**Background**

Print shops that cut large sheets on a paper guillotine lift the cut reams off its side table and stack them on a pallet by hand. A small machine builder wants an automatic paper unloading machine that takes the squared ream and builds the pile. It will build about 60 a year and install them with its own fitters.

**Goals**

- Handle sheets up to 900 x 1,260 mm, in reams 45 to 160 mm high and up to 200 kg.
- Build piles up to 1,200 mm above the floor, on pallets 144 mm high that stand on the floor.
- Place each ream within 3 mm of the one below, without marking the sheets.
- Take one ream every 45 s, at any pile height.
- Anything that comes down by the ream presses with no more than 200 N.
- The loaded machine stays up if power fails or if any one holding device fails.

**Constraints**

- It stands to the right of the guillotine, whose side table is 900 mm high. The pallet is on the far side, on clear floor, and leaves by pallet truck.
- Space: 3,600 mm wide, 2,000 mm deep, 2,500 mm high. Mass: 1,700 kg at most.
- Before it is anchored, the loaded machine must not tip when someone leans on it with 1 kN.
- Supply: 380 V three-phase, 4 kW connected, and 6 bar air. Electrical equipment to IEC 60204-1.
- Indoor use, in paper dust. The cutting line supplies perimeter guards and a light barrier, and the machine must interlock with them.
- Wear parts must be trade items that an ordinary fitter can change.
- Manufacturing cost: EUR 18,000 at most.

The designer's answer:

**What has to move**

A full ream weighs 0.9 x 1.26 x 0.16 m x 1,100 kg/m³ = 200 kg. The paper in a full pile is about 1,056 mm high and weighs 1.3 t. Lifting the pallet would mean moving that mass, with a pit or ramp for the truck. I lift the table instead and leave the pallet on the floor.

Table and pile lie side by side. The table is 1,560 mm long with its nose, and the pile bay about 1,360 mm. That leaves 680 mm of the allowed width, too little for a transfer conveyor between them, so the table itself travels over the pile.

**One column behind, clear floor in front**

A portal would put a leg on the pallet side. A single column stands behind instead and carries two beams. The table and a pusher run on the lower beam, and a gauge head runs on the upper one. The only floor member in front is a solid 60 x 80 mm outrigger under the table, left of the pallet. A separate cabinet 300 mm deep would bring the depth to about 2,090 mm, so the switchgear goes inside the column.

**Taking the table from under the ream**

The operator floats the ream against the fence. The air goes off and the table runs right by up to 1,320 mm. The gauge plate drops behind the ream, and the table withdraws while gauge and pusher plates hold the ream's ends. A ream lying wholly on the flat must first be pushed about 250 mm, across the whole nose, because the pusher plates reach below the table and must stay ahead of its tip.

Dry, at a friction of 0.3, withdrawal takes 0.3 x 1,962 = 590 N. The gauge drive gives 1.27 N m x 10 x 0.95 / 20 mm = 600 N, which leaves no margin. The air film therefore comes on again. Floating the ream needs 1,962 N / 1.134 m² = 17 mbar, and the blower's relief valve opens at 140 mbar. Ninety-six ball nozzles feed the film.

The nose is a 5° wedge that thins to about 11 mm, so the ream slides down rather than drops. The gauge plate is lifted by a 40 mm air cylinder but sinks by its own weight, an estimated 160 N. Full air pressure on the way down would exceed the 200 N limit. Nine sprung acetal pads let the plate float on the table. Raised, they leave 212 mm above it for a 160 mm ream.

**A lift that stays up**

Moving parts are estimated at 670 kg, so the loaded lift weighs 8.5 kN. A counterweight would add another 670 kg and break the mass limit. A hydraulic cylinder would bring oil and a power pack near the paper. I choose a 40 x 10 mm ball screw.

The 1.5 kW servo drives it 3:1 by toothed belt: 7.16 N m x 3 x 2π x 0.86 / 10 mm = 11.6 kN. At 100 mm/s the motor turns at 1,800 rpm, below its rated 2,000. It hangs beside the screw, because coupled in line without the 3:1 reduction it would give only about 3.9 kN.

The load turns the screw back with at most 8.5 kN x 10 mm / 2π = 13.5 N m. A brake on the screw holds 32 N m even without the belt. The motor's 12 N m brake gives 36 N m through the belt. The screw hangs from two angular contact bearings at the top, and a floating bearing guides its foot.

**Column and carriage**

The uprights are solid 80 mm square bars in S235 steel, 730 mm apart. The M12 rail screws enter them by 19 mm; an 8 mm tube wall would hold less than one diameter of thread. The mass limit allows the solid bars.

Table and ream, about 435 kg, act at most 0.7 m in front of the screw and 0.84 m to its left. Across block rows 515 mm apart and two rails, that gives about 2.9 kN forward and 3.5 kN sideways per size 45 block. With the rest of the lift and both directions added, a block carries under 8 kN, against a rating of 77.6 kN. The carriage is a 25 mm steel plate. Shallow milled seats locate its right rib and nut bracket, and dowels set the height of the beams.

**A table held by one edge**

The deck is a welded stainless sandwich 32 mm thick: a 4 mm top, 25 mm bars and a 3 mm bottom. Stainless suits the polished, unpainted surface that paper slides on. Twenty-four M10 screws hold the deck to the fence plate and its heels.

The overhang loads the lower beam's rails with at most 4.3 kN x 0.5 m = 2.1 kN m. Over 120 mm and four blocks in each row, that is about 4.4 kN per size 25 block if they share evenly, against 26.5 kN. An orange bar from the carriage runs beneath the table with an acetal strip 6 mm below it. A table that sags further bears on it.

The 750 W table drive gives 2.39 N m x 10 x 0.92 / 25 mm = 880 N. That accelerates 435 kg at 2 m/s² before friction.

**Pushing at the end of an arm**

The pusher's 600 N acts about 0.6 m in front of its rack, a moment of 360 N m. Its blocks stand 150 mm apart, so each of the four takes 1.2 kN. Six M6 screws, two spring pins and a steel angle hold each arm's root.

**Shop work for sixty machines**

The cost aim rules out machined box beams. Beams and arms are sawn from slotted aluminium extrusions, about 290 m and 110 m a year, and slot nuts replace most tapped holes in them. Most plates and covers are laser-cut, and most brackets are bent.

Accuracy is cut only where it matters. The column is welded first, then both rail seats are milled in one clamping. The fence and its heels are ground as one foot after welding. Bearing seats are turned in C45. Rails, racks, reducers, servos and cylinder are trade items.

**Air, cables and dust**

Four energy chains serve the lift, table, gauge head and pusher. A distributor on the carriage gives each cable its own plug, so one cable can be changed alone. A bellows covers the lift rails and screw above the carriage.

The safety relay removes drive torque, opens two contactors in series, closes the brakes and dumps the air. The line's guards plug into the same circuit.

**Assembly and service**

The ball screw gets its nut bracket, bearings, head plate and brake on the bench, and is craned in braked. The lift motor, belt and carriage follow, and the foot bearing's boss is tightened last so that the screw centres it. Then come the lower beam, table, upper beam, gauge head and pusher. For a belt change the motor slides 20 mm forward while the screw brake holds the lift. The motor's brake doesn't act without the belt, so the rail brake called for below must back up the screw's.

**Check against the brief**

- Sheet and ream size: met. The pile bay takes 1,260 mm, the table's 1,148 - 60 = 1,088 mm in front of the fence takes 900 mm, and the ream sensor looks 22 mm above the table, below the top of a 45 mm ream.
- 200 kg: to be tested. Drives and guide blocks carry it by calculation; the lower beam's twist, its slot joints and the table's sag, estimated at 5 mm at most, are still unproven and must be calculated before that test.
- Pile to 1,200 mm: met. At the top of the lift the pusher plates clear a pile of 1,357 mm.
- 144 mm pallet: missed when bare. The pusher plates end 13 mm above it and the gauge pads 18 mm, so the pile starts on a board about 20 mm thick. Will the buyer accept one on every pallet?
- 3 mm alignment and no marks: to be tested. The stops square the ream's ends, but nothing squares its front edge. If it drifts beyond 3 mm in trials, a front stop must be added.
- 45 s: to be tested. At the lowest pile, lift 14 s, table 6.6 s and gauge plate 3.3 s make 24 s. The rest is for ramps, loading and squaring.
- 200 N: to be tested for the gauge plate, including its landing; its weight is estimated at 160 N. Missed for the descending lift, which relies on a safety edge under the table's front and on the line's guards. No edge fits under the pusher plates, which end 13 mm above the pallet. The line's light barrier must therefore stand far enough away that the lift has stopped before a hand gets under it, and the safety edge's force until the lift stops must be measured.
- Staying up: met for power loss or either brake. Screw and thrust bearings remain a single load path; the nut has a safety nut. For those two the target is missed: a safety brake gripping the lift rails must catch the loaded lift without the screw. Its size and stopping distance have to be worked out, and it adds cost.
- Position and clear floor: met. The table spans heights of 200 to 1,400 mm.
- Space: met, at about 3,270 x 1,790 x 2,270 mm.
- Mass: met, at an estimated 1,500 kg.
- Tipping: to be tested. The estimate is 2.1 kN at the table's far corner. Three floor anchors follow.
- 4 kW: missed as connected load. The motors total 3.8 kW, which with the controls makes 3.8 + 0.24 = 4.04 kW before losses. Never running the lift and the rack drives together would hold the running load to 2.3 + 0.24 = 2.54 kW before losses, but the model doesn't show that interlock. Does the buyer's limit mean running load? If not, a smaller motor or blower is needed.
- 6 bar air: met. The cylinder lifts with about 630 N.
- IEC 60204-1: to be tested.
- Dust: to be tested. Racks and the lower lift rails lie open.
- Guards: interlock provided. The open racks, and gaps down to 20 mm under the lowered lift, make the line's guards essential.
- Trade wear parts: met for guides, belt, bearings and drives. Pads and wear strip are sawn and drilled acetal pieces, so this is missed for them. May the builder supply them as spares?
- Cost: not costed. Extrusions, laser-cut plate and trade drives serve it, but parts and labour, including the rail brake, have yet to be added up against EUR 18,000.

Table, gauge head and pusher have overlapping strokes. Many sheet lengths require that, but only the controller keeps them apart. The risk of a collision stays open until a hard-wired interlock is designed in.

The model that follows still lacks the rail brake, and can't be released without it.

design.py (build123d, millimetres) builds the pieces and their assembly, and ends with product, the parts list, where each made piece names the folder of its shop programs. Its other words: bodies: what moves as one, the first standing still; joins: how the copies of a body hold; joints: a tree, each at 0 in the pose drawn; stops: copies that meet at the end of a range; loops: pins that close a linkage; couples: gears, screws, belts and cables; springs: their two ends; cables: drawn only; order: each copy with the way it comes from, and how far; show: about six seconds of the product at work; slings: cloth or cord fast to two bodies; carries: the load of its use; yearly: how many are made in a year; spec: the ratings, loads, sizes and flows of such a product; drives: what moves each axis; tools: tool points with their payload. Part 1 of 6:

FILE: design.py
"""Single-column paper pile unloader for 900 x 1260 sheets and 200 kg reams.

A ball screw lifts two beams. The air table and the pusher run on the lower beam, the gauge head on the upper.
x = 0 is the middle of the column, y = 0 the front face of the beams, z = 0 the floor.
"""
import functools
import math
from typing import NamedTuple

from build123d import *


UP, DOWN, LEFT, RIGHT, FRONT, BACK = (0, 0, 1), (0, 0, -1), (-1, 0, 0), (1, 0, 0), (0, -1, 0), (0, 1, 0)
SIDES = (-1, 1)

# ---------------------------------------------------------------- sizes
COVER_T, SHEET_T, BRACKET_T = 1.5, 2, 6
SEAM = 0.5  # gap between covers
POST_D, POST_L = 16, 156
DOWEL_D, DOWEL_L, STOP_DOWEL_L, DOWEL_SLIP = 8, 20, 45, 0.03  # ISO 2338 m6: tight in one piece, a slip fit in the other
LEAD_IN, PILOT_PLAY, GRIND_STOCK = 1, 0.03, 0.4

# Base and outrigger
BASE_W, BASE_Y, BASE_T, BASE_CORNER = 1650, (70, 635), 25, 30
LEVELLERS = [(750, 200), (750, 540), (520, 540), (280, 165), (140, 165)]  # on each side
ANCHOR_D, ANCHORS = 18, [(-230, 560), (230, 560), (-560, 330)]  # holes for the M16 floor anchors, which are set on site after levelling
OUTRIGGER_X, OUTRIGGER_Y = -695, (-850, 625)
OUTRIGGER_W, OUTRIGGER_H = 60, 80
TOE_W, TOE_D, TOE_T, TOE_Y, TOE_PITCH = 190, 80, 20, -822, 134

# Column
COLUMN_W, COLUMN_BACK, COLUMN_TOP = 810, 625, 2105
UPRIGHT, UPRIGHT_FRONT, RAIL_SEAT_DEEP = 80, 203, 2
UPRIGHT_X, UPRIGHT_BACK = (COLUMN_W - UPRIGHT) / 2, UPRIGHT_FRONT + UPRIGHT
RAIL_SEAT_Y = UPRIGHT_FRONT + RAIL_SEAT_DEEP
SIDE_T, WEB_Y, WEB_T, FOOT_T, HEAD_T = 10, 255, 6, 20, 25  # plate thicknesses
WEB_W, WEB_BACK, INSIDE_W, HEAD_Z = COLUMN_W - 2 * UPRIGHT, WEB_Y + WEB_T, COLUMN_W - 2 * SIDE_T, COLUMN_TOP - HEAD_T
HEAD_TONGUE_W, HEAD_TONGUE_Y, MOTOR_WINDOW_W, MOTOR_WINDOW_Y = 240, (120, 545), 140, (315, 500)
HEAD_END_FRONT, HEAD_CORNER, HEAD_DOWEL_Y, HEAD_DOWEL_IN, BRAKE_LEAD_Y = 155, 15, 225, 12, 298
VENT_TOP, VENT_Z, VENT_ROWS, VENT_COLUMNS, VENT_PITCH, VENT_SLOT = 720, 362, 31, 13, (44, 10), (26, 5)
INLET_Y, INLET_Z, INLET_SLOT = 510, 85, (64, 26)
MAINS_Z, MAINS_FLANGE, MAINS_PITCH, MAINS_D, MAINS_DEEP = 300, 75, 60, 56, 35  # inlet to IEC 60309
GUARD_SOCKET_YZ, GUARD_SOCKET_THREAD, DRIVER_HOLE_D = (440, 1720), (16, 1.5), 16
EARTH_XY, EARTH_LUG, EARTH_WASHER = (-290, 460), (14, 5.3, 1.5), (10, 5.3, 0.6)
CABINET_Z, ISOLATOR_Y, ISOLATOR_Z = 1400, 510, 1526
FAN_Y, FAN_Z, FAN_CUTOUT, FAN_FRAME, FAN_PITCH = 500, 1560, 125, 160, 142
CABLE_WINDOW_Z, CABLE_WINDOW = 1320, (44, 140)
PANEL_W, PANEL_Z, PANEL_T, PANEL_GAP = 620, (1455, 2060), 5, 8  # mounting panel in the cabinet
PANEL_Y = WEB_BACK + PANEL_GAP + PANEL_T
DRIVE_X, DRIVE_Z, DRIVE_SIZE, DRIVE_PITCH = (-150, 120, 195, 270), 1930, (65, 170, 170), 186
DIN_Z, DIN_L, DIN_W, DIN_H = (1700, 1520), 580, 35, 7.5  # top-hat rail to EN 60715
BLOWER_XY, BLOWER_PITCH, MOUNT_D, MOUNT_H = (-20, 440), (100, 200), 30, 20
RESISTOR, RESISTOR_XZ = (60, 335, 30), (-60, 1080)
CABLE_WAY, CABLE_WAY_XY = (260, 100), (215, 520)
GUARD_W, GUARD_Y = 220, (121, 535)

# Lift: size 45 rails, 40 x 10 ball screw, 5M belt
LIFT_RANGE = (-690, 510)
LIFT_RAIL_Z, LIFT_BLOCK_Z = (40, 2070), (870, 1385)
THRUST_Z = COLUMN_TOP - 20  # the shoulder that the thrust bearings stand on
SCREW_Y, SCREW_D, SCREW_LEAD, SCREW_Z = 200, 40, 10, (90, THRUST_Z)
JOURNAL_D, BEARING_D, BEARING_W, DRIVE_END_D = 30, 62, 16, 22  # bearings 6206 and 7206
BOSS_D, BOSS_H, BOSS_PCD, BOSS_BORE_DEEP, BOSS_THROAT, BOSS_HOLE = 104, 85, 84, 70, 42, 10
HOUSING_D, HOUSING_THROAT, HOUSING_FLOOR, HOUSING_FLANGE_T, HOUSING_PCD = 84, 54, 10, 15, 112
BRAKE_D, BRAKE_L, BRAKE_PCD, BRAKE_FLANGE_T, BRAKE_DISC, BRAKE_HUB, BRAKE_BORE, BRAKE_KEY = 148, 64, 132, 9, (119, 10), (42, 25), 25, 8
BRAKE_SEAT_Z, BRAKE_SEAT_T, BRAKE_SEAT_PCD = COLUMN_TOP + HOUSING_FLANGE_T, 15, 96
BRAKE_Z, BEARING_TOP = BRAKE_SEAT_Z + BRAKE_SEAT_T, THRUST_Z + 2 * BEARING_W
RING_BUFFER = (64, 44, 12)
NUT_Z, NUT_D, NUT_L, NUT_FLANGE, NUT_PCD = 826, 63, 130, (93, 70, 14), 78  # ball nut to DIN 69051, with a safety nut at its end
NUT_BRACKET_W, NUT_BRACKET_H, NUT_BRACKET_BACK = 150, 58, 241
LUG, LUG_X, LUG_Y = 45, 58, 225  # upper end stops
FLAG_X, FLAG_Z, FLAG_GAP, BARREL_THREAD, BARREL_Z = -215, 1430, 4, (18, 1), (-30, 25)  # the lift switches screw in or out to set the gap
BELT_PITCH, BELT_W, PULLEY_TEETH, PULLEY_Z, BELT_CENTRES = 5, 25, (84, 28), 2208, 205
TENSION_TRAVEL = (-20, 5)  # the motor slides forward to free the belt, and is drawn back to tension it
RISER_X, RISER_W, RISER_Y, RISER_H, MOTOR_PLATE_W, MOTOR_PLATE_Y, MOTOR_PLATE_T = 85, 25, (335, 505), 80, 200, (335, 495), 12
TENSION_BAR_Z, TENSION_BAR_T, TENSION_SLOT_W = (-28, 18), 10, 10
LIFT_MOTOR_Y, LIFT_MOTOR_Z = SCREW_Y + BELT_CENTRES, COLUMN_TOP + RISER_H
CARRIAGE_W, CARRIAGE_Z, CARRIAGE_T = 880, (762, 1460), 25
SEAT_DEEP, SEAT_ROOM, BEAM_DOWEL_X, BEAM_DOWEL_OUT = 1.5, 2, 400, 6  # milled seats of the beams, the ribs and the nut bracket
CLAMP_HOLE_D, CARRIAGE_CLAMPS = 9, [(-200, 790), (42, 790)] + [(s * 280, z) for s in SIDES for z in (1120, 1250)]  # holes that hold a plate on the mill
RIB_W, RIB_T, RIB_Z, RIB_SHOULDER = 100, 33, (810, 1455), 5
BELLOWS_W, BELLOWS_Y, BELLOWS_Z, FRAME_W, FRAME_T = 790, (66, 150), (1466, 2257), 50, 4
OPEN_FOLDS, CLOSED_FOLDS, CLOSED_H, PLEAT = 15, 12, 90, 32  # 1728 of cloth on front and sides, for 1481 at the bottom of the lift
SHELF_Z, EAR_X, EAR_W, EAR_Y = CARRIAGE_Z[1], 417, 36, (80, 102)
HANGER_POSTS, GUARD_POSTS = [(s * 200, 225) for s in SIDES], [(s * 80, 295) for s in SIDES]
CHAIN_ARM_X, CHAIN_ARM_T, JUNCTION_BACK, JUNCTION_Z = UPRIGHT_X + RIB_W / 2, 10, 335, (1255, 1470)
JUNCTION_X, JUNCTION_POSTS = CHAIN_ARM_X + CHAIN_ARM_T, [(315, 1290), (315, 1435)]
DISTRIBUTOR, DISTRIBUTOR_Y, DISTRIBUTOR_Z = (180, 50, 140), 202, 1375
# Sockets of the distributor: x, y, plug diameter (M23, M12 or M8), and -1 below or 1 on top
SOCKET_L, SOCKET_ROWS = 25, {"pusher": (128, -1), "trunk 3": (162, -1), "trunk 2": (196, -1), "trunk 1": (230, -1), "table": (278, -1), "gauge": (150, 1)}
SOCKETS = {**{f"{name} {line}": (x, y, d, side) for name, (y, side) in SOCKET_ROWS.items() for line, x, d in (("power", 550, 26), ("encoder", 518, 15))},
           **{f"switch {k}": (x, y, 10, side) for k, (x, y, side) in enumerate(((448, 122, -1), (448, 142, -1), (446, 135, 1), (446, 165, 1), (468, 122, -1), (468, 142, -1)))},
           "trunk air": (484, 162, 15, -1), "trunk signal": (484, 196, 26, -1), "gauge signal": (492, 150, 15, 1), "gauge air": (466, 150, 15, 1),
           "ream eye": (490, 128, 10, -1), "pile eye": (455, 166, 10, -1), "safety edge": (490, 278, 10, -1), "nose eye": (470, 278, 10, -1)}
CHAIN_PLATE = (170, 60, 8)

# Beams and arms: slot 8 profiles on a 40 grid
BEAM_W, ARM_W, PROFILE_H, SLOT_ROWS = 80, 60, 160, (-60, -20, 20, 60)
SLOT_MOUTH, SLOT_LIP, SLOT_ROOM, SLOT_ROOM_DEEP, SLOT_FLOOR, SLOT_DEEP = 8.2, 3.5, 17, 9, 10, 12.5
BEAM_CORE, ARM_CORE, CORE_D = 20, 12, 5  # screw ports for M6
BEAM_CHAMBER, ARM_CHAMBER = (8, 14, 120), (4, 16, 128)  # side wall, height of the cross chambers, height of the middle one
PIN_PORTS = [(-ARM_CORE, s * SLOT_ROWS[3]) for s in SIDES]  # spring pins carry the twist of an arm; the other six ports take screws
ROOT_ANGLE, ROOT_ANGLE_H = (50, 100, 10), 84  # angle to EN 10056 on the left of each arm
NUT_BAR, NUT_BAR_L = (15, 6), 600
LOWER_Z, UPPER_Z = 1000, 1365
LOWER_X, UPPER_X = (-1330, 1670), (-720, 1080)  # left ends
RAIL_ROWS, RACK_ROW, SWITCH_ROW, DOG_ROW = (-60, 60), 20, -20, -10
FRONT_SLOT_Y, REAR_SLOT_Y, CAP_T = 20, 60, 6
CARRIAGE_FRONT = BEAM_W - SEAT_DEEP
CARRIAGE_BACK, RIB_SEAT_Y = CARRIAGE_FRONT + CARRIAGE_T, CARRIAGE_FRONT + CARRIAGE_T - SEAT_DEEP
BEAM_OUTLET_X, BEAM_OUTLET_D, SWITCH_LEAD_D = 500, 12, 6  # switch leads run inside the beams
MODULE, RACK, RACK_HOLE_DROP, RACK_HOLE_PITCH = 2, 20, 10, 150
TABLE_RACK_X, GAUGE_RACK_X, PUSHER_RACK_X = (-370, 1130), (-492, 908), (610, 1640)
STOP, BUFFER, BUFFER_STUD, BUFFER_Y, DOG, SWITCH, SWITCH_PITCH = (24, 62, 38), (25, 20), (6, 10), -25.5, (20, 30, 26), (42, 24, 12), 26
SWITCH_AHEAD = (100, 100, 15, 15, 15, 1)  # of each buffer. The table passes its switches at 100 mm/s or is braked, which takes 60 mm from full speed
SADDLE_Y, SADDLE_T = -40, 20  # the three carriages lie on the blocks of the size 25 rails
SADDLE_FRONT = SADDLE_Y - SADDLE_T
NOSE_BAR, NOSE_BAR_X, NOSE_BAR_Z, NOSE_BAR_Y, TUBE_WALL, TUBE_R = (40, 50), 42, 821, (-1120, 8), 4, 6  # the table runs 6 above its strip, and sags 5 at most
NOSE_FLANGE, NOSE_FLANGE_Z, NOSE_SPACER_TOP = (90, 76, 12), 814, 896
WEAR_STRIP_T, WEAR_STRIP_Y, WEAR_ALLOWANCE = 6, (-1115, -75), 2
TRAY_X, TRAY_Y, TRAY_Z, TRAY_T, TRAY_LIP, TRAY_BRACKET_X = (600, 1645), (48, 295), 1102, 3, 33, (760, 1083, 1484)
HANGER_X, HANGER_W, HANGER_DROP, FINGER_X, FINGER_W, FINGER_DROP = 1652, 36, 210, 1620, 20, 130
HANGER_Y, HANGER_REACH, HANGER_BEND = -5, 77, 10

# Table
TABLE_RANGE = (0, 1320)
TABLE_X, TABLE_FRONT, TABLE_Z = (-1495, -185), -1148, 890  # the flat top; the wedge runs on from its right edge
TOP_T, CORE_H, BOTTOM_T = 4, 25, 3
NOSE_ANGLE, NOSE_L, NOSE_RIBS, NOSE_RIB_L = 5, 250, 6, 245
CORE_Z = TABLE_Z - TOP_T - CORE_H
SPINE_Y, EDGE_W, TABLE_RIB_W, AIR_GAP, SEAL_WELD, PLUG_WELD_D, PLUG_WELD_PITCH = (-80, 0), 20, 10, 40, 5, 8, 75
HEEL, HEEL_X, HEEL_SCREW_PITCH, DECK_ROWS = (160, 40, 20 - GRIND_STOCK), (-1405, -1180, -900, -690, -490, -280), 110, (-50, -12)  # behind the fence's foot
NOZZLES, NOZZLE_PITCH, NOZZLE_D, NOZZLE_L = (12, 8), (110, 120), 8, 10
TABLE_MID = (sum(TABLE_X) / 2, (TABLE_FRONT + SADDLE_FRONT) / 2)
TABLE_RIB_X = [TABLE_MID[0] + k * NOZZLE_PITCH[0] for k in (-5, -3, -1, 1, 3, 5)]
FENCE_X, FENCE_Z, FENCE_STEP = (-1515, 66), (858, 1150), (5, 1102)
FENCE_CLAMPS = [(x, 1085) for x in (-1450, -1280, -800, -650, -500, -270, -20)]  # behind the fence sheet
FENCE_SHEET_X, FENCE_SHEET_Z, FENCE_SHEET_T = (-1577, 60), (1058, 1270), 4
TABLE_BLOCK_X, TABLE_DOG_X, TABLE_PINION_X = (-1167, -918, -400, -150), (-1230, -767), -300
DUCT_X, DUCT_W, DUCT_T, DUCT_Z, DUCT_WAY, DUCT_WAY_Z, DUCT_PORT_Z = -1040, 90, 15, (892, 1150), (56, 268, 11), 1010, 1122
DUCT_CORNER, DUCT_THREAD, GASKET_T, SPINE_WAY, SPINE_WAY_Y = 7, (32, 1.5), 2.5, (90, 62, 10), -58  # the air passes under the fence
DRIVE_SHELF, DRIVE_SHELF_Z = (120, 115, 12), 1110
NIP_GUARD_Y, NIP_GUARD_Z = (-38, 46), (1085, 1124)
FRONT_BAR_X, FRONT_BAR_Z, SAFETY_EDGE = (-1485, 76), (770, 892), (18, 25)
NOSE_EYE_YZ = (-47, 915)

# Gauge head
GAUGE_RANGE, PLATE_RANGE = (-380, 820), (0, 250)
GAUGE_X, GAUGE_Z, GAUGE_BLOCK_X, GAUGE_PINION_X = (-205, 75), (1280, 1490), (-163, 30), -40
GAUGE_ARM_X, GAUGE_ARM_L = -125, 859
HOOD_X, HOOD_BACK, HOOD_SEAM, HOOD_FRONT = (-155, 87), -115, -840, -925  # inside width
HOOD_TOP, HOOD_WAIST, HOOD_BOTTOM = 1750, 1450, 1300
HOOD_LIP = 20  # below this lip the left wall is a service panel
BULKHEAD_Y, BULKHEAD_T, BULKHEAD_Z, BULKHEAD_LEG, BULKHEAD_RIM = (HOOD_SEAM, -320), 20, (1370, 1595), 20, 22
SCREEN_X, SCREEN_Z, SCREEN, SCREEN_GLASS, SCREEN_CUTOUT, SCREEN_FRAME = -36, 1632, (194, 182, 8), (176, 130), (166, 158), (216, 206, 3)
STOP_BUTTON_X, START_BUTTON_X, BUTTON_Z, BUTTON_HOLE = -112, -58, 1490, 22.5  # holes to IEC 60947-5-1
PLATE_X, PLATE_T, PLATE_Y, PLATE_Z = 72, 12, (-920, -120), (871, 1090)
PLATE_MID = sum(PLATE_Y) / 2
GAUGE_SHEET_Z, GAUGE_SHEET_RETURN = (1091, 1335), 55  # the returns end where the hood begins
PADS, PAD_PITCH, PAD, PAD_SCREW_PITCH = 9, 85, (14, 50, 16), 28
PAD_TRAVEL, PAD_POCKET, PLATE_POCKET, POCKET_D = 3, 5, 8, 7.2  # each pad slides on two shoulder screws
SPRING_WIRE, SPRING_D, SPRING_COILS, SPRING_FREE, SPRING_L = 0.8, 7, 7, 21, PAD_POCKET + PAD_TRAVEL + PLATE_POCKET  # 12.5 to 20 N: the plate's weight floats on the nine
SHOULDER, SHOULDER_THREAD, SHOULDER_HEAD = (5, 10), (4, 8), (9, 4)
EDGE_STRIP, EDGE_STRIP_Y, EDGE_STRIP_Z = (20, 196, 24), -905, 990
SLIDE_Y, SLIDE_BAR, SLIDE_BAR_Z, SLIDE_RAIL_Z, SLIDE_BLOCK_Z = (-780, -260), (40, 20), (895, 1495), (1040, 1495), (1335, 1450)
GUIDE_X, GUIDE, GUIDE_Z = -8, (590, 180, 20), 1395
STANDOFF_Y, STANDOFF = (-640, -400), (30, 120)
CYLINDER_X, CYLINDER_Z, CYLINDER, CYLINDER_L, CYLINDER_PITCH, SPIGOT_D, ROD_D, ROD_OUT = 42, 1375, 54, 355, 38, 35, 16, 280  # ISO 15552
CYLINDER_FOOT, ROD_LUG, COUPLER_D, COUPLER_L, ROD_NUT_T = (58, 80, 20), (44, 44, 58), 32, 50, 6
PORT_Z, PORT_THREAD, BLOWER_THREAD = 17, (13.16, 1.337), (33.25, 2.309)  # G1/4 and G1 to ISO 228

# Pusher
PUSHER_RANGE = (-800, 0)
PUSHER_X, PUSHER_Z, PUSHER_BLOCK_X, PUSHER_DOG_X, PUSHER_PINION_X = (1416, 1652), (912, 1088), (1460, 1610), (1437, 1616), 1580
PUSHER_ARM_X, PUSHER_ARM_L = 1503, 994
PUSH_PLATE_X, PUSH_PLATE, PUSH_PLATE_Y, PUSH_PLATE_Z = 1425, (390, 238, 10), (-835, -395), 966
PUSH_SPACER, PUSH_SPACER_PITCH = (40, 150, 38), 170
REAM_EYE_Z, EYE_BRACKET_W, EYE_BRACKET_Z = 912, 46, (898, 952)  # it looks between the plates, 22 above the table
APRON_X, APRON_TONGUE, APRON_Z = (1460, 1595), (1485, 1535), 853
BEAM_ANGLE_X, TOW_Y, TOW_REACH = (1085, 1645), 158, 60  # the shelf under the chain, and the arm that tows it

# ISO metric screws: pitch, medium clearance hole, socket head, counterbore, key, button head, washer
PITCH = {4: 0.7, 5: 0.8, 6: 1, 8: 1.25, 10: 1.5, 12: 1.75, 16: 2}
CLEARANCE = {4: 4.5, 5: 5.5, 6: 6.6, 8: 9, 10: 11, 12: 13.5, 16: 17.5}
CAP_HEAD = {4: 7, 5: 8.5, 6: 10, 8: 13, 10: 16, 12: 18, 16: 24}
COUNTERBORE = {4: 8, 5: 10, 6: 11, 8: 15, 10: 18, 12: 20, 16: 26}
KEY = {4: 3, 5: 4, 6: 5, 8: 6, 10: 8, 12: 10, 16: 14}
BUTTON_HEAD = {4: 7.6, 5: 9.5, 6: 10.5, 8: 14}
WASHER = (16, 8.4, 1.6)  # ISO 7089 M8
FLAT_HEAD = 2.24  # ISO 10642 head, in diameters
KEY_DEPTHS = {5: (3, 2), 6: (3.5, 2.5), 8: (4, 3)}  # parallel keys to DIN 6885: in the shaft, in the hub

# Slotted spring pin to ISO 8752
SPRING_PIN_D = 5  # nominal diameter: that of the drilled hole
SPRING_PIN_L = 28  # length
SPRING_PIN_WALL = 1  # wall thickness
SPRING_PIN_CHAMFER = 1  # length of the tapered ends
SPRING_PIN_SLOT = 0.6  # slot width, fitted


class Guide(NamedTuple):
    """A profile rail and its block, to ISO 12090."""
    rail_w: float
    rail_h: float
    pitch: float
    screw: int
    sink: float
    height: float
    gap: float
    block_w: float
    block_l: float
    steel_l: float
    holes: float
    thread: int
    deep: float


GUIDE_25 = Guide(23, 22, 60, 6, 9, 40, 5.5, 48, 84, 58, 35, 6, 8)  # holes at the standard pitch
GUIDE_45 = Guide(45, 38, 105, 12, 17, 70, 9.5, 86, 139, 97, 60, 10, 17)
RAIL_SEAT_W = GUIDE_45.rail_w + 0.4


class Servo(NamedTuple):
    """A servo motor with an IEC 60072 flange."""
    flange: float
    length: float
    pilot: float
    pcd: float
    screw: int
    lip: float
    shaft: float
    shaft_l: float


SERVO_400 = Servo(60, 105, 50, 70, 5, 8, 14, 30)
SERVO_750 = Servo(80, 170, 70, 90, 6, 8, 19, 35)
SERVO_1500 = Servo(130, 220, 110, 145, 8, 12, 22, 60)


class Gear(NamedTuple):
    """A 10:1 planetary reducer and its pinion."""
    flange: float
    body: float
    pilot: float
    pcd: float
    shaft: float
    shaft_l: float
    key: float
    teeth: int
    nose: float  # length of the pilot


GEAR_60, GEAR_80 = Gear(80, 60, 50, 90, 16, 58, 5, 20, SADDLE_T), Gear(100, 80, 60, 115, 20, 40, 6, 25, 3)  # the small one's output bearing reaches through its carriage
RATIO, GEAR_FLANGE_T, GEAR_L, ELBOW_RISE, ELBOW_REACH, PINION_W, PINION_HUB = 10, 10, 75, 100, 85, 19, 12
HUB_D, HUB_SCREW_Z = 32, 14  # the reducers' input hubs


# ---------------------------------------------------------------- places
def mid(span):
    return (span[0] + span[1]) / 2


def extent(span):
    return span[1] - span[0]


def about(size, centre=0):
    return (centre - size / 2, centre + size / 2)


def facing(way, at, x=RIGHT):
    """The place of a piece whose own z points that way."""
    return Plane(at, x_dir=BACK if way in (LEFT, RIGHT) and x == RIGHT else x, z_dir=way).location


def point(place, x=0, y=0, z=0):
    return tuple((place * Pos(x, y, z)).position)


def heading(place, x=0, y=0, z=0):
    return tuple(round(b - a, 9) + 0.0 for a, b in zip(point(place), point(place, x, y, z)))


def square(pitch):
    return [(a * pitch / 2, b * pitch / 2) for a in SIDES for b in SIDES]


def corners(pcd):
    return square(pcd / math.sqrt(2))


def row(length, pitch, end=10):
    """Holes at that pitch, centred on a length."""
    count = int((length - 2 * end) // pitch) + 1
    return [(k - (count - 1) / 2) * pitch for k in range(count)]


class Chain(NamedTuple):
    """An energy chain: a straight run from the fixed end, a bend, and a straight run to the moving end."""
    name: str
    link: str
    on: str
    axis: str
    pitch: float
    width: float
    height: float
    start: Location
    fixed: int
    bend: tuple
    moving: int
    sense: int  # +1 if the fixed run grows as the axis advances

    def angles(self, travel=0):
        shift = round(self.sense * travel / (2 * self.pitch))
        return [0] * (self.fixed + shift) + list(self.bend) + [0] * (self.moving - shift)

    def places(self):
        """The fixed end, the links, the moving end."""
        places = [self.start * Pos(-self.pitch, 0, 0)]
        for angle in self.angles():
            places.append(places[-1] * Pos(self.pitch, 0, 0) * Rot(0, 0, angle))
        return places

    def ends(self):
        return self.places()[0], self.places()[-1]

    def holes(self):
        """The two screw holes in the floor of an end link."""
        floor = -self.height / 2 - 1
        return [(self.pitch / 2, floor, s * self.width / 4) if self.width > 100 else (self.pitch / 2 + s * 10, floor, 0) for s in SIDES]


LIFT_CHAIN = Chain("lift chain", "Lift chain", "frame", "lift", 70, 150, 50, facing(LEFT, (502, 540, 1120), DOWN), 6, (7, 7, 8, 12, 20, 36, 36, 20, 12, 8, 7, 7), 5, -1)
TABLE_CHAIN = Chain("table chain", "Table chain", "lift", "table", 55, 140, 38, facing(DOWN, (685, 261, 1176)), 4, (30,) * 6, 15, 1)
GAUGE_CHAIN = Chain("gauge chain", "Small chain", "lift", "gauge", 50, 46, 24, facing(BACK, (450, FRONT_SLOT_Y, 1458), LEFT), 16, (45,) * 4, 5, -1)
PUSHER_CHAIN = Chain("pusher chain", "Small chain", "lift", "pusher", 50, 46, 24, facing(FRONT, (1135, 120, 925)), 10, (45,) * 4, 2, 1)
CHAINS = (LIFT_CHAIN, TABLE_CHAIN, GAUGE_CHAIN, PUSHER_CHAIN)
CHAIN_FLOOR_T, CHAIN_PLAY = 4, 1


def end_face(chain, end):
    """The middle of the face by which an end link (0 fixed, 1 moving) is screwed down."""
    return point(chain.ends()[end], chain.pitch / 2, -chain.height / 2 - 1)


# Frame
BASE_AT = Pos(0, mid(BASE_Y), 0)
OUTRIGGER_Z = BASE_T + OUTRIGGER_H / 2
OUTRIGGER_AT = facing(FRONT, (OUTRIGGER_X, OUTRIGGER_Y[1], OUTRIGGER_Z))
TOE_AT = Pos(OUTRIGGER_X, TOE_Y, BASE_T - TOE_T)
UPRIGHT_AT = [Pos(s * UPRIGHT_X, UPRIGHT_FRONT, BASE_T) for s in SIDES]
WEB_AT, VENT_PANEL_AT = facing(FRONT, (0, WEB_BACK, BASE_T)), facing(FRONT, (0, WEB_Y, VENT_Z))
LEFT_SIDE_AT, RIGHT_SIDE_AT = (facing(RIGHT, (x, UPRIGHT_BACK, BASE_T)) for x in (-COLUMN_W / 2, INSIDE_W / 2))
FOOT_AT, CABINET_FLOOR_AT = Pos(0, WEB_BACK, BASE_T), Pos(0, WEB_BACK, CABINET_Z)
LUG_AT = [facing(FRONT, (s * LUG_X, WEB_Y, NUT_Z + NUT_BRACKET_H + BUFFER[1] + LIFT_RANGE[1] + LUG / 2)) for s in SIDES]
HEAD_AT, ROOF_AT = Pos(0, SCREW_Y, HEAD_Z), Pos(0, UPRIGHT_BACK, COLUMN_TOP)
LID_Z, REAR_COVER_Z = (CABINET_Z + 4, COLUMN_TOP - 2), (BASE_T + 5, CABINET_Z + 2)
LID_AT, REAR_COVER_AT = (facing(BACK, (0, COLUMN_BACK, mid(z)), LEFT) for z in (LID_Z, REAR_COVER_Z))
GUARD_AT, HANGER_AT = Pos(0, mid(GUARD_Y), COLUMN_TOP + POST_L), Pos(0, BELLOWS_Y[0], COLUMN_TOP + POST_L)
POST_AT = [Pos(x, y, COLUMN_TOP) for x, y in HANGER_POSTS + GUARD_POSTS] + [facing(RIGHT, (JUNCTION_X, y, z)) for y, z in JUNCTION_POSTS]
BOSS_AT, HOUSING_AT, RING_BUFFER_AT = (Pos(0, SCREW_Y, z) for z in (BASE_T, THRUST_Z - HOUSING_FLOOR, BASE_T + BOSS_H))
BALL_SCREW_AT, BALL_NUT_AT, LOCK_NUT_AT = (Pos(0, SCREW_Y, z) for z in (SCREW_Z[0], NUT_Z, BEARING_TOP))
THRUST_BEARING_AT = [Pos(0, SCREW_Y, SCREW_Z[1] + k * BEARING_W) for k in range(2)]
FOOT_BEARING_AT = Pos(0, SCREW_Y, SCREW_Z[0] - BEARING_W)
SCREW_PULLEY_AT, MOTOR_PULLEY_AT = (Pos(0, y, PULLEY_Z) for y in (SCREW_Y, LIFT_MOTOR_Y))
BRAKE_SEAT_AT, BRAKE_AT, BRAKE_CLIP_AT = (Pos(0, SCREW_Y, z) for z in (BEARING_TOP, BRAKE_Z, BRAKE_Z + BRAKE_FLANGE_T + BRAKE_HUB[1]))
BRAKE_KEY_AT = BRAKE_AT * Pos(BRAKE_BORE / 2, 0, BRAKE_FLANGE_T + BRAKE_HUB[1] / 2)
LIFT_MOTOR_AT, TENSION_BAR_AT = Pos(0, LIFT_MOTOR_Y, LIFT_MOTOR_Z), facing(BACK, (0, RISER_Y[1], LIFT_MOTOR_Z), LEFT)
RISER_AT = [Pos(s * RISER_X, mid(RISER_Y), COLUMN_TOP) for s in SIDES]
HEAD_DOWELS = [Pos(s * UPRIGHT_X, HEAD_DOWEL_Y, HEAD_Z) for s in SIDES]
LIFT_SWITCH_AT = [facing(FRONT, (FLAG_X, WEB_Y, FLAG_Z + travel)) for travel in LIFT_RANGE]
LIFT_RAIL_AT = [facing(FRONT, (s * UPRIGHT_X, RAIL_SEAT_Y, mid(LIFT_RAIL_Z)), UP) for s in SIDES]
LIFT_BLOCK_AT = [facing(FRONT, (s * UPRIGHT_X, RAIL_SEAT_Y, z), UP) for s in SIDES for z in LIFT_BLOCK_Z]
BELLOWS_AT = Pos(0, BELLOWS_Y[0], BELLOWS_Z[0])
BELLOWS_FRAME_AT = [Pos(0, BELLOWS_Y[0], z) for z in (BELLOWS_Z[0] - FRAME_T, BELLOWS_Z[1])]


def on_panel(x, z, rise=0):
    return facing(BACK, (x, PANEL_Y + rise, z), LEFT)


PANEL_AT = on_panel(0, mid(PANEL_Z), -PANEL_T)
PANEL_SPACER_AT = [facing(BACK, (x, WEB_BACK, z)) for x in about(PANEL_W - 150) for z in about(extent(PANEL_Z) - 30, mid(PANEL_Z))]
DRIVE_AT, DIN_AT = [on_panel(x, DRIVE_Z) for x in DRIVE_X], [on_panel(0, z) for z in DIN_Z]
PLC_AT, SUPPLY_AT, SAFETY_RELAY_AT, BRAKE_RELAY_AT = (on_panel(x, DIN_Z[0], DIN_H) for x in (0, -235, -110, -170))
BREAKER_AT, TERMINALS_AT, *CONTACTOR_AT = (on_panel(x, DIN_Z[1], DIN_H) for x in (20, 170, -60, -120, -200))
ISOLATOR_AT, FAN_AT = facing(RIGHT, (COLUMN_W / 2, ISOLATOR_Y, ISOLATOR_Z)), facing(LEFT, (-COLUMN_W / 2, FAN_Y, FAN_Z))
GROMMET_AT = facing(RIGHT, (COLUMN_W / 2, INLET_Y, INLET_Z))
MAINS_AT, EARTH_AT = facing(LEFT, (-COLUMN_W / 2, FAN_Y, MAINS_Z)), Pos(*EARTH_XY, BASE_T + FOOT_T)
LEAD_GROMMET_AT, GUARD_SOCKET_AT = Pos(0, BRAKE_LEAD_Y, COLUMN_TOP), facing(LEFT, (-COLUMN_W / 2, *GUARD_SOCKET_YZ))
RESISTOR_AT = facing(BACK, (RESISTOR_XZ[0], WEB_BACK, RESISTOR_XZ[1]), LEFT)
WINDOW_AT, CABLE_WAY_AT = facing(RIGHT, (COLUMN_W / 2, LIFT_CHAIN.start.position.Y, CABLE_WINDOW_Z)), Pos(*CABLE_WAY_XY, CABINET_Z + WEB_T)
MOUNT_AT = [Pos(x, y, BASE_T + FOOT_T) for x in about(BLOWER_PITCH[0], BLOWER_XY[0]) for y in about(BLOWER_PITCH[1], BLOWER_XY[1])]
BLOWER_AT = Pos(*BLOWER_XY, BASE_T + FOOT_T + MOUNT_H)
REGULATOR_AT, DUMP_VALVE_AT = (facing(BACK, (x, WEB_BACK, 660), LEFT) for x in (220, 100))

# Lift carriage and beams
CARRIAGE_AT = facing(FRONT, (0, CARRIAGE_BACK, CARRIAGE_Z[0]))
RIB_AT = [facing(FRONT, (s * UPRIGHT_X, RIB_SEAT_Y + RIB_T, mid(RIB_Z))) for s in SIDES]
BEAM_DOWELS = [facing(FRONT, (s * BEAM_DOWEL_X, BEAM_W, z)) for z in (LOWER_Z + SLOT_ROWS[3], UPPER_Z + SLOT_ROWS[0]) for s in SIDES]  # each beam hangs on two, by a groove
FLAG_AT, SHELF_AT = facing(BACK, (FLAG_X, CARRIAGE_BACK, FLAG_Z)), Pos(0, BELLOWS_Y[0], SHELF_Z)
CHAIN_ARM_AT = facing(RIGHT, (CHAIN_ARM_X, CARRIAGE_BACK, JUNCTION_Z[0]))
JUNCTION_COVER_AT = facing(RIGHT, (JUNCTION_X + POST_L, CARRIAGE_BACK, JUNCTION_Z[0]))
DISTRIBUTOR_AT = facing(RIGHT, (JUNCTION_X, DISTRIBUTOR_Y, DISTRIBUTOR_Z))
CHAIN_PLATE_AT = [facing(way, (x, *end_face(LIFT_CHAIN, end)[1:])) for end, (way, x) in enumerate(((BACK, COLUMN_W / 2), (FRONT, JUNCTION_X)))]
LOWER_BEAM_AT, UPPER_BEAM_AT = (facing(RIGHT, (x[0], BEAM_W / 2, z)) for x, z in ((LOWER_X, LOWER_Z), (UPPER_X, UPPER_Z)))
BEAM_CAP_AT = [facing(RIGHT, (x, BEAM_W / 2, z)) for span, z in ((LOWER_X, LOWER_Z), (UPPER_X, UPPER_Z)) for x in (span[0] - CAP_T, span[1])]


def on_beam(x, z, along=RIGHT):
    return facing(FRONT, (x, 0, z), along)


LOWER_RAIL_AT, UPPER_RAIL_AT = ([on_beam(mid(x), z + r) for r in RAIL_ROWS] for x, z in ((LOWER_X, LOWER_Z), (UPPER_X, UPPER_Z)))
NUT_BAR_AT = [at * Pos(x, 0, 0) for rails, span in ((LOWER_RAIL_AT, LOWER_X), (UPPER_RAIL_AT, UPPER_X)) for at in rails for x in row(extent(span), NUT_BAR_L)]
TABLE_BLOCK_AT, GAUGE_BLOCK_AT, PUSHER_BLOCK_AT = ([on_beam(x, z + r) for x in xs for r in RAIL_ROWS] for xs, z in ((TABLE_BLOCK_X, LOWER_Z), (GAUGE_BLOCK_X, UPPER_Z), (PUSHER_BLOCK_X, LOWER_Z)))
PITCH_LINE = RACK_ROW - RACK_HOLE_DROP
TABLE_RACK_AT = facing(UP, (TABLE_RACK_X[1], REAR_SLOT_Y - RACK_HOLE_DROP, LOWER_Z + PROFILE_H / 2), LEFT)
GAUGE_RACK_AT, PUSHER_RACK_AT = on_beam(GAUGE_RACK_X[1], UPPER_Z + PITCH_LINE, LEFT), on_beam(PUSHER_RACK_X[1], LOWER_Z + PITCH_LINE, LEFT)
GAUGE_DOG_X = (GAUGE_X[0] + DOG[0] / 2, GAUGE_X[1] - DOG[0] / 2)
DOG_AT = [facing(BACK, (x, SADDLE_Y, z + DOG_ROW)) for xs, z in ((TABLE_DOG_X, LOWER_Z), (GAUGE_DOG_X, UPPER_Z), (PUSHER_DOG_X, LOWER_Z)) for x in xs]
# Where a dog's face stands at each end of travel: x, the beam's height, the way it was going. Table, gauge, pusher.
TRAVEL_ENDS = [(x + s * DOG[0] / 2 + travel, z, s) for dogs, span, z in ((TABLE_DOG_X, TABLE_RANGE, LOWER_Z), (GAUGE_DOG_X, GAUGE_RANGE, UPPER_Z), (PUSHER_DOG_X, PUSHER_RANGE, LOWER_Z)) for x, travel, s in zip(dogs, span, SIDES)]
STOP_AT = [on_beam(x + s * (BUFFER[1] + STOP[0] / 2), z) for x, z, s in TRAVEL_ENDS[:4] + TRAVEL_ENDS[5:]]  # table and pusher share the second
BUFFER_AT = [facing((-s, 0, 0), (x + s * BUFFER[1], BUFFER_Y, z + DOG_ROW)) for x, z, s in TRAVEL_ENDS] + [Pos(s * LUG_X, LUG_Y, NUT_Z + NUT_BRACKET_H) for s in SIDES]
SWITCH_AT = [on_beam(x - s * ahead, z + SWITCH_ROW) for (x, z, s), ahead in zip(TRAVEL_ENDS, SWITCH_AHEAD)]
LOWER_SWITCH_AT, UPPER_SWITCH_AT = SWITCH_AT[:2] + SWITCH_AT[4:], SWITCH_AT[2:4]
LOWER_STOP_AT, UPPER_STOP_AT = STOP_AT[:2] + STOP_AT[4:], STOP_AT[2:4]
DOWEL_AT = [at * Pos(0, 0, -sunk) for places, sunk in ((HEAD_DOWELS, HEAD_DOWEL_IN), (BEAM_DOWELS, DOWEL_L - BEAM_DOWEL_OUT)) for at in places]
STOP_DOWEL_AT = [at * Pos(0, 0, STOP[2] - STOP_DOWEL_L) for at in STOP_AT]
NOSE_BAR_AT, NOSE_CAP_AT = (facing(FRONT, (NOSE_BAR_X, y, NOSE_BAR_Z)) for y in NOSE_BAR_Y[::-1])
NOSE_FLANGE_AT, NOSE_SPACER_AT = (facing(FRONT, (NOSE_BAR_X, y, NOSE_FLANGE_Z)) for y in (NOSE_BAR_Y[1] + NOSE_FLANGE[2], CARRIAGE_FRONT))
WEAR_STRIP_AT = Pos(NOSE_BAR_X, mid(WEAR_STRIP_Y), NOSE_BAR_Z + NOSE_BAR[1] / 2)
TRAY_AT, TRAY_BRACKET_AT = Pos(TRAY_X[0], TRAY_Y[0], TRAY_Z), [Pos(x, BEAM_W, TRAY_Z) for x in TRAY_BRACKET_X]
TRAY_ANGLE_AT = facing(DOWN, (*end_face(TABLE_CHAIN, 0)[:2], TRAY_Z + TRAY_T), LEFT)
BEAM_ANGLE_AT = facing(DOWN, (mid(BEAM_ANGLE_X), BEAM_W, end_face(PUSHER_CHAIN, 0)[2] - BRACKET_T), LEFT)
BEAM_UNDERSIDE = LOWER_Z - PROFILE_H / 2
SENSOR_HANGER_AT, PILE_FINGER_AT = Pos(HANGER_X, HANGER_Y, BEAM_UNDERSIDE), Pos(FINGER_X, HANGER_Y, BEAM_UNDERSIDE)
EYE_BRACKET_AT = facing(RIGHT, (PUSHER_ARM_X - ARM_W / 2 - BRACKET_T, mid(PUSH_PLATE_Y), mid(EYE_BRACKET_Z)))
EYE_AT = [facing(FRONT, (HANGER_X - 6, HANGER_Y, BEAM_UNDERSIDE - HANGER_DROP + 24), UP), facing(LEFT, (*point(EYE_BRACKET_AT)[:2], REAM_EYE_Z)),
          facing(RIGHT, (FENCE_X[1], *NOSE_EYE_YZ), UP)]  # pile, ream, nose

# Table
TOP_AT, BOTTOM_AT = Pos(*TABLE_MID, TABLE_Z - TOP_T), Pos(*TABLE_MID, CORE_Z - BOTTOM_T)
TABLE_L, TABLE_D, CORE_MID = extent(TABLE_X), SADDLE_FRONT - TABLE_FRONT, CORE_Z + CORE_H / 2
SPINE_AT, TABLE_EDGE_AT = Pos(DUCT_X, SPINE_WAY_Y, CORE_MID), Pos(TABLE_MID[0], TABLE_FRONT + EDGE_W / 2, CORE_MID)
TABLE_END_AT = [Pos(x, SPINE_Y[0], CORE_MID) for x in about(TABLE_L - EDGE_W, TABLE_MID[0])]
TABLE_RIB_AT, BAY_L = [Pos(x, SPINE_Y[0], CORE_MID) for x in TABLE_RIB_X], SPINE_Y[0] - TABLE_FRONT - EDGE_W
NOSE_RIB_AT = [facing(FRONT, (TABLE_X[1], SPINE_Y[0] - k * (BAY_L + EDGE_W - TABLE_RIB_W) / (NOSE_RIBS - 1), CORE_Z)) for k in range(NOSE_RIBS)]
HEEL_AT, GASKET_AT = [Pos(x, SADDLE_Y + HEEL[1] / 2, TABLE_Z) for x in HEEL_X], Pos(DUCT_X, SADDLE_Y, TABLE_Z)
NOZZLE_AT = [Pos(*TABLE_MID, TABLE_Z) * place for place in GridLocations(*NOZZLE_PITCH, *NOZZLES)]
FENCE_AT, FENCE_SHEET_AT = facing(FRONT, (FENCE_X[0], SADDLE_Y, FENCE_Z[0])), facing(FRONT, (mid(FENCE_SHEET_X), SADDLE_FRONT, mid(FENCE_SHEET_Z)))
DUCT_AT, ELBOW_AT = facing(FRONT, (DUCT_X, SADDLE_Y + DUCT_T, DUCT_WAY_Z)), facing(BACK, (DUCT_X, SADDLE_Y + DUCT_T, DUCT_PORT_Z))
FRONT_BAR_AT = facing(FRONT, (mid(FRONT_BAR_X), TABLE_FRONT, FRONT_BAR_Z[0]))
SAFETY_EDGE_AT = Pos(mid(FRONT_BAR_X), TABLE_FRONT + SAFETY_EDGE[0] / 2, FRONT_BAR_Z[0])
TABLE_ANGLE_AT = facing(DOWN, (*end_face(TABLE_CHAIN, 1)[:2], FENCE_STEP[1]))

# Gauge head and pusher
GAUGE_CARRIAGE_AT, PUSHER_CARRIAGE_AT = (facing(FRONT, (mid(x), SADDLE_Y, mid(z))) for x, z in ((GAUGE_X, GAUGE_Z), (PUSHER_X, PUSHER_Z)))
GAUGE_ARM_AT, PUSHER_ARM_AT = facing(FRONT, (GAUGE_ARM_X, SADDLE_FRONT, UPPER_Z)), facing(FRONT, (PUSHER_ARM_X, SADDLE_FRONT, LOWER_Z))
ARM_CAP_AT = [GAUGE_ARM_AT * Pos(0, 0, GAUGE_ARM_L), PUSHER_ARM_AT * Pos(0, 0, PUSHER_ARM_L)]
PIN_AT = [at * Pos(x, y, SPRING_PIN_L / 2) * Rot(0, 0, 90) for at in (GAUGE_ARM_AT, PUSHER_ARM_AT) for x, y in PIN_PORTS]
ROOT_ANGLE_AT = [facing(UP, point(at, -ARM_W / 2), LEFT) for at in (GAUGE_ARM_AT, PUSHER_ARM_AT)]
GAUGE_ARM_SIDE, GUIDE_FACE = GAUGE_ARM_X + ARM_W / 2, GUIDE_X + GUIDE[2]
GUIDE_AT = facing(RIGHT, (GUIDE_X, PLATE_MID, GUIDE_Z))
STANDOFF_AT = [facing(RIGHT, (GAUGE_ARM_SIDE, y, UPPER_Z + SLOT_ROWS[2])) for y in STANDOFF_Y]
SLIDE_BAR_AT = [facing(RIGHT, (PLATE_X - SLIDE_BAR[1], y, mid(SLIDE_BAR_Z))) for y in SLIDE_Y]
SLIDE_RAIL_AT = [facing(LEFT, (PLATE_X - SLIDE_BAR[1], y, mid(SLIDE_RAIL_Z)), UP) for y in SLIDE_Y]
SLIDE_BLOCK_AT = [facing(LEFT, (PLATE_X - SLIDE_BAR[1], y, z), UP) for y in SLIDE_Y for z in SLIDE_BLOCK_Z]
CYLINDER_AT = Pos(CYLINDER_X, PLATE_MID, CYLINDER_Z)
CHECK_VALVE_AT = facing(FRONT, point(CYLINDER_AT, 0, -CYLINDER / 2, PORT_Z))
COUPLER_AT = CYLINDER_AT * Pos(0, 0, -ROD_OUT - ROD_NUT_T)
ROD_LUG_AT = COUPLER_AT * Pos(0, 0, -COUPLER_L - ROD_NUT_T)
GAUGE_PLATE_AT, GAUGE_SHEET_AT = facing(RIGHT, (PLATE_X, PLATE_MID, mid(PLATE_Z))), facing(RIGHT, (PLATE_X + PANEL_GAP, PLATE_MID, mid(GAUGE_SHEET_Z)))
SHEET_SPACER_AT = [facing(RIGHT, (PLATE_X, y, z)) for y in SLIDE_Y for z in (1140, 1320)]  # they leave no ledge to trap a finger under the hood
PAD_AT = [Pos(PLATE_X + PLATE_T - PAD[0] / 2, PLATE_MID + (k - PADS // 2) * PAD_PITCH, PLATE_Z[0] - PAD_TRAVEL) for k in range(PADS)]
SPRING_AT = [at * Pos(0, 0, -PAD_POCKET) for at in PAD_AT]
SHOULDER_AT = [facing(DOWN, point(at, 0, y, PAD_TRAVEL)) for at in PAD_AT for y in about(PAD_SCREW_PITCH)]
EDGE_STRIP_AT = facing(LEFT, (PLATE_X, EDGE_STRIP_Y, EDGE_STRIP_Z))
VALVE_AT, HEAD_HUB_AT = (facing(LEFT, (GUIDE_X, y, 1465)) for y in (PLATE_MID, -705))
BULKHEAD_AT = [facing(FRONT, (mid(HOOD_X), y + BULKHEAD_T / 2, BULKHEAD_Z[1])) for y in BULKHEAD_Y]
HOOD_AT = Pos(mid(HOOD_X), HOOD_SEAM, HOOD_TOP - COVER_T)
HOOD_SIDE_AT = facing(RIGHT, (HOOD_X[0] - COVER_T, HOOD_SEAM, HOOD_WAIST))
SCREEN_BOX_AT = facing(FRONT, (mid(HOOD_X), HOOD_FRONT + COVER_T, (HOOD_TOP + HOOD_WAIST) / 2))
SCREEN_FRAME_AT, SCREEN_AT = (facing(FRONT, (SCREEN_X, y, SCREEN_Z)) for y in (HOOD_FRONT, HOOD_FRONT - SCREEN_FRAME[2]))
BUTTON_AT = [facing(FRONT, (x, HOOD_FRONT, BUTTON_Z)) for x in (STOP_BUTTON_X, START_BUTTON_X)]
GAUGE_ANGLE_AT = Pos(end_face(GAUGE_CHAIN, 1)[0], SADDLE_Y, end_face(GAUGE_CHAIN, 1)[2] + BRACKET_T)
PUSH_PLATE_AT = [facing(RIGHT, (PUSH_PLATE_X, y, PUSH_PLATE_Z)) for y in PUSH_PLATE_Y]
PUSH_SPACER_AT = [facing(LEFT, (PUSHER_ARM_X - ARM_W / 2, y, LOWER_Z)) for centre in PUSH_PLATE_Y for y in about(PUSH_SPACER_PITCH, centre)]
APRON_AT = Pos(mid(APRON_X), SADDLE_FRONT, PUSHER_Z[0] - BRACKET_T)
TOW_ARM_AT = facing(UP, (mid(APRON_TONGUE), TOW_Y, end_face(PUSHER_CHAIN, 1)[2] + BRACKET_T), LEFT)

# The three rack drives: table, gauge, pusher. Each reducer has its rack on its own -y side.
GEARS, SERVOS = (GEAR_80, GEAR_60, GEAR_60), (SERVO_750, SERVO_400, SERVO_400)
PINION_R = [gear.teeth * MODULE / 2 for gear in GEARS]
REDUCER_AT = [facing(DOWN, (TABLE_PINION_X, REAR_SLOT_Y - RACK_HOLE_DROP - PINION_R[0], DRIVE_SHELF_Z + DRIVE_SHELF[2])),
              facing(BACK, (GAUGE_PINION_X, SADDLE_FRONT, UPPER_Z + PITCH_LINE - PINION_R[1])),
              facing(BACK, (PUSHER_PINION_X, SADDLE_FRONT, LOWER_Z + PITCH_LINE - PINION_R[2]))]
DRIVE_SHELF_AT = Pos(*point(REDUCER_AT[0])[:2], DRIVE_SHELF_Z)

NIP_GUARD_AT = [facing(RIGHT, (x - SHEET_T / 2, mid(NIP_GUARD_Y), mid(NIP_GUARD_Z))) for x in about(DRIVE_SHELF[0] + SHEET_T, TABLE_PINION_X)]
ANGLE_INPUT, STRAIGHT_INPUT = Pos(-ELBOW_REACH, 0, -ELBOW_RISE) * Rot(0, 90, 0) * Rot(0, 0, 90), Pos(0, 0, -GEAR_L)
HOUSING_TURN = (0, 180, 0)  # the gauge motor's sockets look up
REDUCER_HOUSING_AT = [place * Rot(0, 0, turn) for place, turn in zip(REDUCER_AT, HOUSING_TURN)]
MOTOR_AT = [place * seat for place, seat in zip(REDUCER_HOUSING_AT, (ANGLE_INPUT, STRAIGHT_INPUT, STRAIGHT_INPUT))]
OUTPUT_AT = [place * Rot(0, 0, math.degrees((rack[1] - place.position.X) / r) % (360 / gear.teeth) - 90)
             for place, rack, r, gear in zip(REDUCER_AT, (TABLE_RACK_X, GAUGE_RACK_X, PUSHER_RACK_X), PINION_R, GEARS)]
PINION_AT = [place * Pos(0, 0, gear.shaft_l + 1) for place, gear in zip(OUTPUT_AT, GEARS)]
KEY_L, KEY_SETBACK, PULLEY_KEY_Z, PULLEY_SCREW_Z = 20, 13, 15, 34
KEY_AT = [place * Pos(gear.shaft / 2, 0, gear.shaft_l - KEY_SETBACK) for place, gear in zip(OUTPUT_AT, GEARS)]
PULLEY_KEY_AT = [SCREW_PULLEY_AT * Pos(DRIVE_END_D / 2, 0, PULLEY_KEY_Z), MOTOR_PULLEY_AT * Pos(SERVO_1500.shaft / 2, 0, PULLEY_KEY_Z)]
SET_SCREW_L = 6


def on_shaft(d, z):
    """A set screw whose tip bears on the -x side of a shaft."""
    return facing(LEFT, (-d / 2 - SET_SCREW_L, 0, z))


SET_SCREW_AT = ([place * on_shaft(gear.shaft, -PINION_W - PINION_HUB / 2) for place, gear in zip(PINION_AT, GEARS)]
                + [place * on_shaft(servo.shaft, HUB_SCREW_Z) for place, servo in zip(MOTOR_AT, SERVOS)]
                + [SCREW_PULLEY_AT * on_shaft(DRIVE_END_D, PULLEY_SCREW_Z), MOTOR_PULLEY_AT * on_shaft(SERVO_1500.shaft, PULLEY_SCREW_Z)])


# ---------------------------------------------------------------- screwed joints
class Screws:
    """One screwed joint. spots lie on the face that is tapped, way points to the heads, and grip is what they clamp.
    With slot, the screws go into slot nuts in a groove that runs that way."""
    joints = []

    def __init__(self, kind, d, length, way, grip, spots, slot=None):
        self.kind, self.d, self.length, self.way, self.grip = kind, d, length, way, grip
        self.name = f"{kind} screw M{d}x{length}"
        self.spots = [facing(way, spot, slot or RIGHT) for spot in spots]
        self.seats = [spot * Pos(0, 0, grip) for spot in self.spots]
        self.nut = f"Slot nut M{d}" if slot else None
        self.copies = [f"{self.name}-{len(seats_of(self.name)) + k + 1}" for k in range(len(spots))]
        self.nuts = [f"{self.nut}-{len(nuts_of(self.nut)) + k + 1}" for k in range(len(spots))] if slot else []
        Screws.joints.append(self)


def seats_of(name):
    return [seat for joint in Screws.joints if joint.name == name for seat in joint.seats]


def nuts_of(name):
    return [spot for joint in Screws.joints if joint.nut == name for spot in joint.spots]


def spots(places, pattern=((0, 0),), z=0):
    return [point(place, x, y, z) for place in places for x, y in pattern]


def along_x(xs, y=0):
    return [(x, y) for x in xs]


def along_y(ys, x=0):
    return [(x, y) for y in ys]


def rack_holes(span):
    return [(extent(span) / 2 + x, -RACK_HOLE_DROP) for x in row(extent(span), RACK_HOLE_PITCH)]


def ports(across, rows):
    return [(s * across, r) for s in SIDES for r in rows]


def chain_screws(chain, end, length=10, slot=None):
    place = chain.ends()[end]
    return Screws("Button", 5, length, heading(place, y=1), CHAIN_FLOOR_T, [point(place, *hole) for hole in chain.holes()], slot)


# Frame
BASE_LEVELLERS = Screws("Levelling", 16, 80, UP, 80 - BASE_T, [(s * x, y, BASE_T) for s in SIDES for x, y in LEVELLERS])
TOE_LEVELLERS = Screws("Levelling", 16, 80, UP, 80 - BASE_T, spots([TOE_AT], along_x(about(TOE_PITCH)), TOE_T))
OUTRIGGER_SCREWS = Screws("Cap", 12, 100, UP, OUTRIGGER_H, [(OUTRIGGER_X, y, BASE_T) for y in (245, 420, 595)])
FOOT_SCREWS = Screws("Cap", 16, 40, UP, FOOT_T, [(s * x, y, BASE_T) for s in SIDES for x in (170, 350) for y in (320, 590)])
VENT_SCREWS = Screws("Button", 5, 8, FRONT, COVER_T, [(s * 308, WEB_Y, z) for s in SIDES for z in (110, 400, 700)])
LUG_SCREWS = Screws("Cap", 10, 25, BACK, WEB_T, spots(LUG_AT, along_x(about(22))))
LIFT_RAIL_SCREWS = Screws("Cap", 12, 40, FRONT, GUIDE_45.rail_h - GUIDE_45.sink, spots(LIFT_RAIL_AT, along_x(row(extent(LIFT_RAIL_Z), GUIDE_45.pitch))))
HEAD_SCREWS = Screws("Cap", 12, 30, UP, HEAD_T - 12, [(x, UPRIGHT_BACK - 28, HEAD_Z) for s in SIDES for x in about(40, s * UPRIGHT_X)])
HOUSING_SCREWS = Screws("Cap", 8, 25, UP, 6, spots([HEAD_AT], corners(HOUSING_PCD), HEAD_T))
BRAKE_SEAT_SCREWS = Screws("Cap", 6, 20, UP, 8, spots([BRAKE_AT * Rot(0, 0, 45)], corners(BRAKE_SEAT_PCD), -BRAKE_SEAT_T))
BRAKE_SCREWS = Screws("Cap", 6, 75, UP, BRAKE_L, [point(BRAKE_AT * Rot(0, 0, angle), BRAKE_PCD / 2) for angle in (30, 150, 270)])
BOSS_SCREWS = Screws("Cap", 8, 90, UP, BOSS_H - 9, spots([BOSS_AT], corners(BOSS_PCD)))
LIFT_MOTOR_SCREWS = Screws("Cap", 8, 25, DOWN, SERVO_1500.lip, spots([LIFT_MOTOR_AT], corners(SERVO_1500.pcd)))
RISER_SCREWS = Screws("Cap", 8, 35, DOWN, HEAD_T, spots(RISER_AT, along_y(about(140))))
MOTOR_PLATE_SCREWS = Screws("Cap", 8, 30, UP, MOTOR_PLATE_T + WASHER[2], spots(RISER_AT, along_y((-60, 25)), RISER_H))
TENSION_BAR_SCREWS = Screws("Cap", 8, 25, BACK, TENSION_BAR_T, spots([TENSION_BAR_AT], along_x(about(2 * RISER_X), -15)))
DRAW_SCREWS = Screws("Cap", 6, 45, BACK, RISER_Y[1] + TENSION_BAR_T - MOTOR_PLATE_Y[1], [(0, MOTOR_PLATE_Y[1], LIFT_MOTOR_Z + MOTOR_PLATE_T / 2)])
HEAD_POST_SCREWS = Screws("Cap", 8, 35, DOWN, HEAD_T, spots(POST_AT[:4]))
HANGER_SCREWS = Screws("Button", 8, 16, UP, BRACKET_T, spots(POST_AT[:2], z=POST_L))
GUARD_SCREWS = Screws("Button", 8, 16, UP, COVER_T, spots(POST_AT[2:4], z=POST_L))
BELLOWS_HOLES = along_x((-260, -130, 130, 260), FRAME_W - 6)
BELLOWS_TOP_SCREWS = Screws("Button", 4, 10, UP, BRACKET_T, spots(BELLOWS_FRAME_AT[1:], BELLOWS_HOLES, FRAME_T))
SIDE_EDGES = about(COLUMN_W - SIDE_T)
ROOF_SCREWS = Screws("Button", 5, 10, UP, COVER_T, [(x, y, COLUMN_TOP) for x in SIDE_EDGES for y in (330, 580)])
LID_SCREWS = Screws("Button", 5, 10, BACK, SHEET_T, [(x, COLUMN_BACK, mid(LID_Z) + z) for x in SIDE_EDGES for z in row(extent(LID_Z), 300)])
REAR_COVER_SCREWS = Screws("Button", 5, 10, BACK, SHEET_T, [(x, COLUMN_BACK, mid(REAR_COVER_Z) + z) for x in SIDE_EDGES for z in row(extent(REAR_COVER_Z), 420)])
PANEL_SCREWS = Screws("Cap", 6, 20, BACK, PANEL_GAP + PANEL_T, spots(PANEL_SPACER_AT))
DRIVE_SCREWS = Screws("Button", 5, 8, BACK, 3, spots(DRIVE_AT, along_y(about(DRIVE_PITCH))))
DIN_SCREWS = Screws("Button", 5, 6, BACK, 1, spots(DIN_AT, along_x(row(DIN_L, 275))))
ISOLATOR_SCREWS = Screws("Cap", 4, 20, RIGHT, SIDE_T + 3, spots([ISOLATOR_AT], square(48), -SIDE_T))
KNOB_SCREWS = Screws("Cap", 4, 16, RIGHT, 8, spots([ISOLATOR_AT], z=19))
FAN_SCREWS = Screws("Button", 5, 10, LEFT, 4, spots([FAN_AT], square(FAN_PITCH)))
BLOWER_SCREWS = Screws("Button", 8, 16, UP, 8, spots(MOUNT_AT, z=MOUNT_H))
MAINS_SCREWS = Screws("Button", 5, 10, LEFT, 4, spots([MAINS_AT], square(MAINS_PITCH)))
EARTH_SCREWS = Screws("Button", 5, 10, UP, EARTH_LUG[2] + EARTH_WASHER[2], spots([EARTH_AT]))
RESISTOR_SCREWS = Screws("Button", 5, 8, BACK, 3, spots([RESISTOR_AT], along_y(about(RESISTOR[1] - 18))))
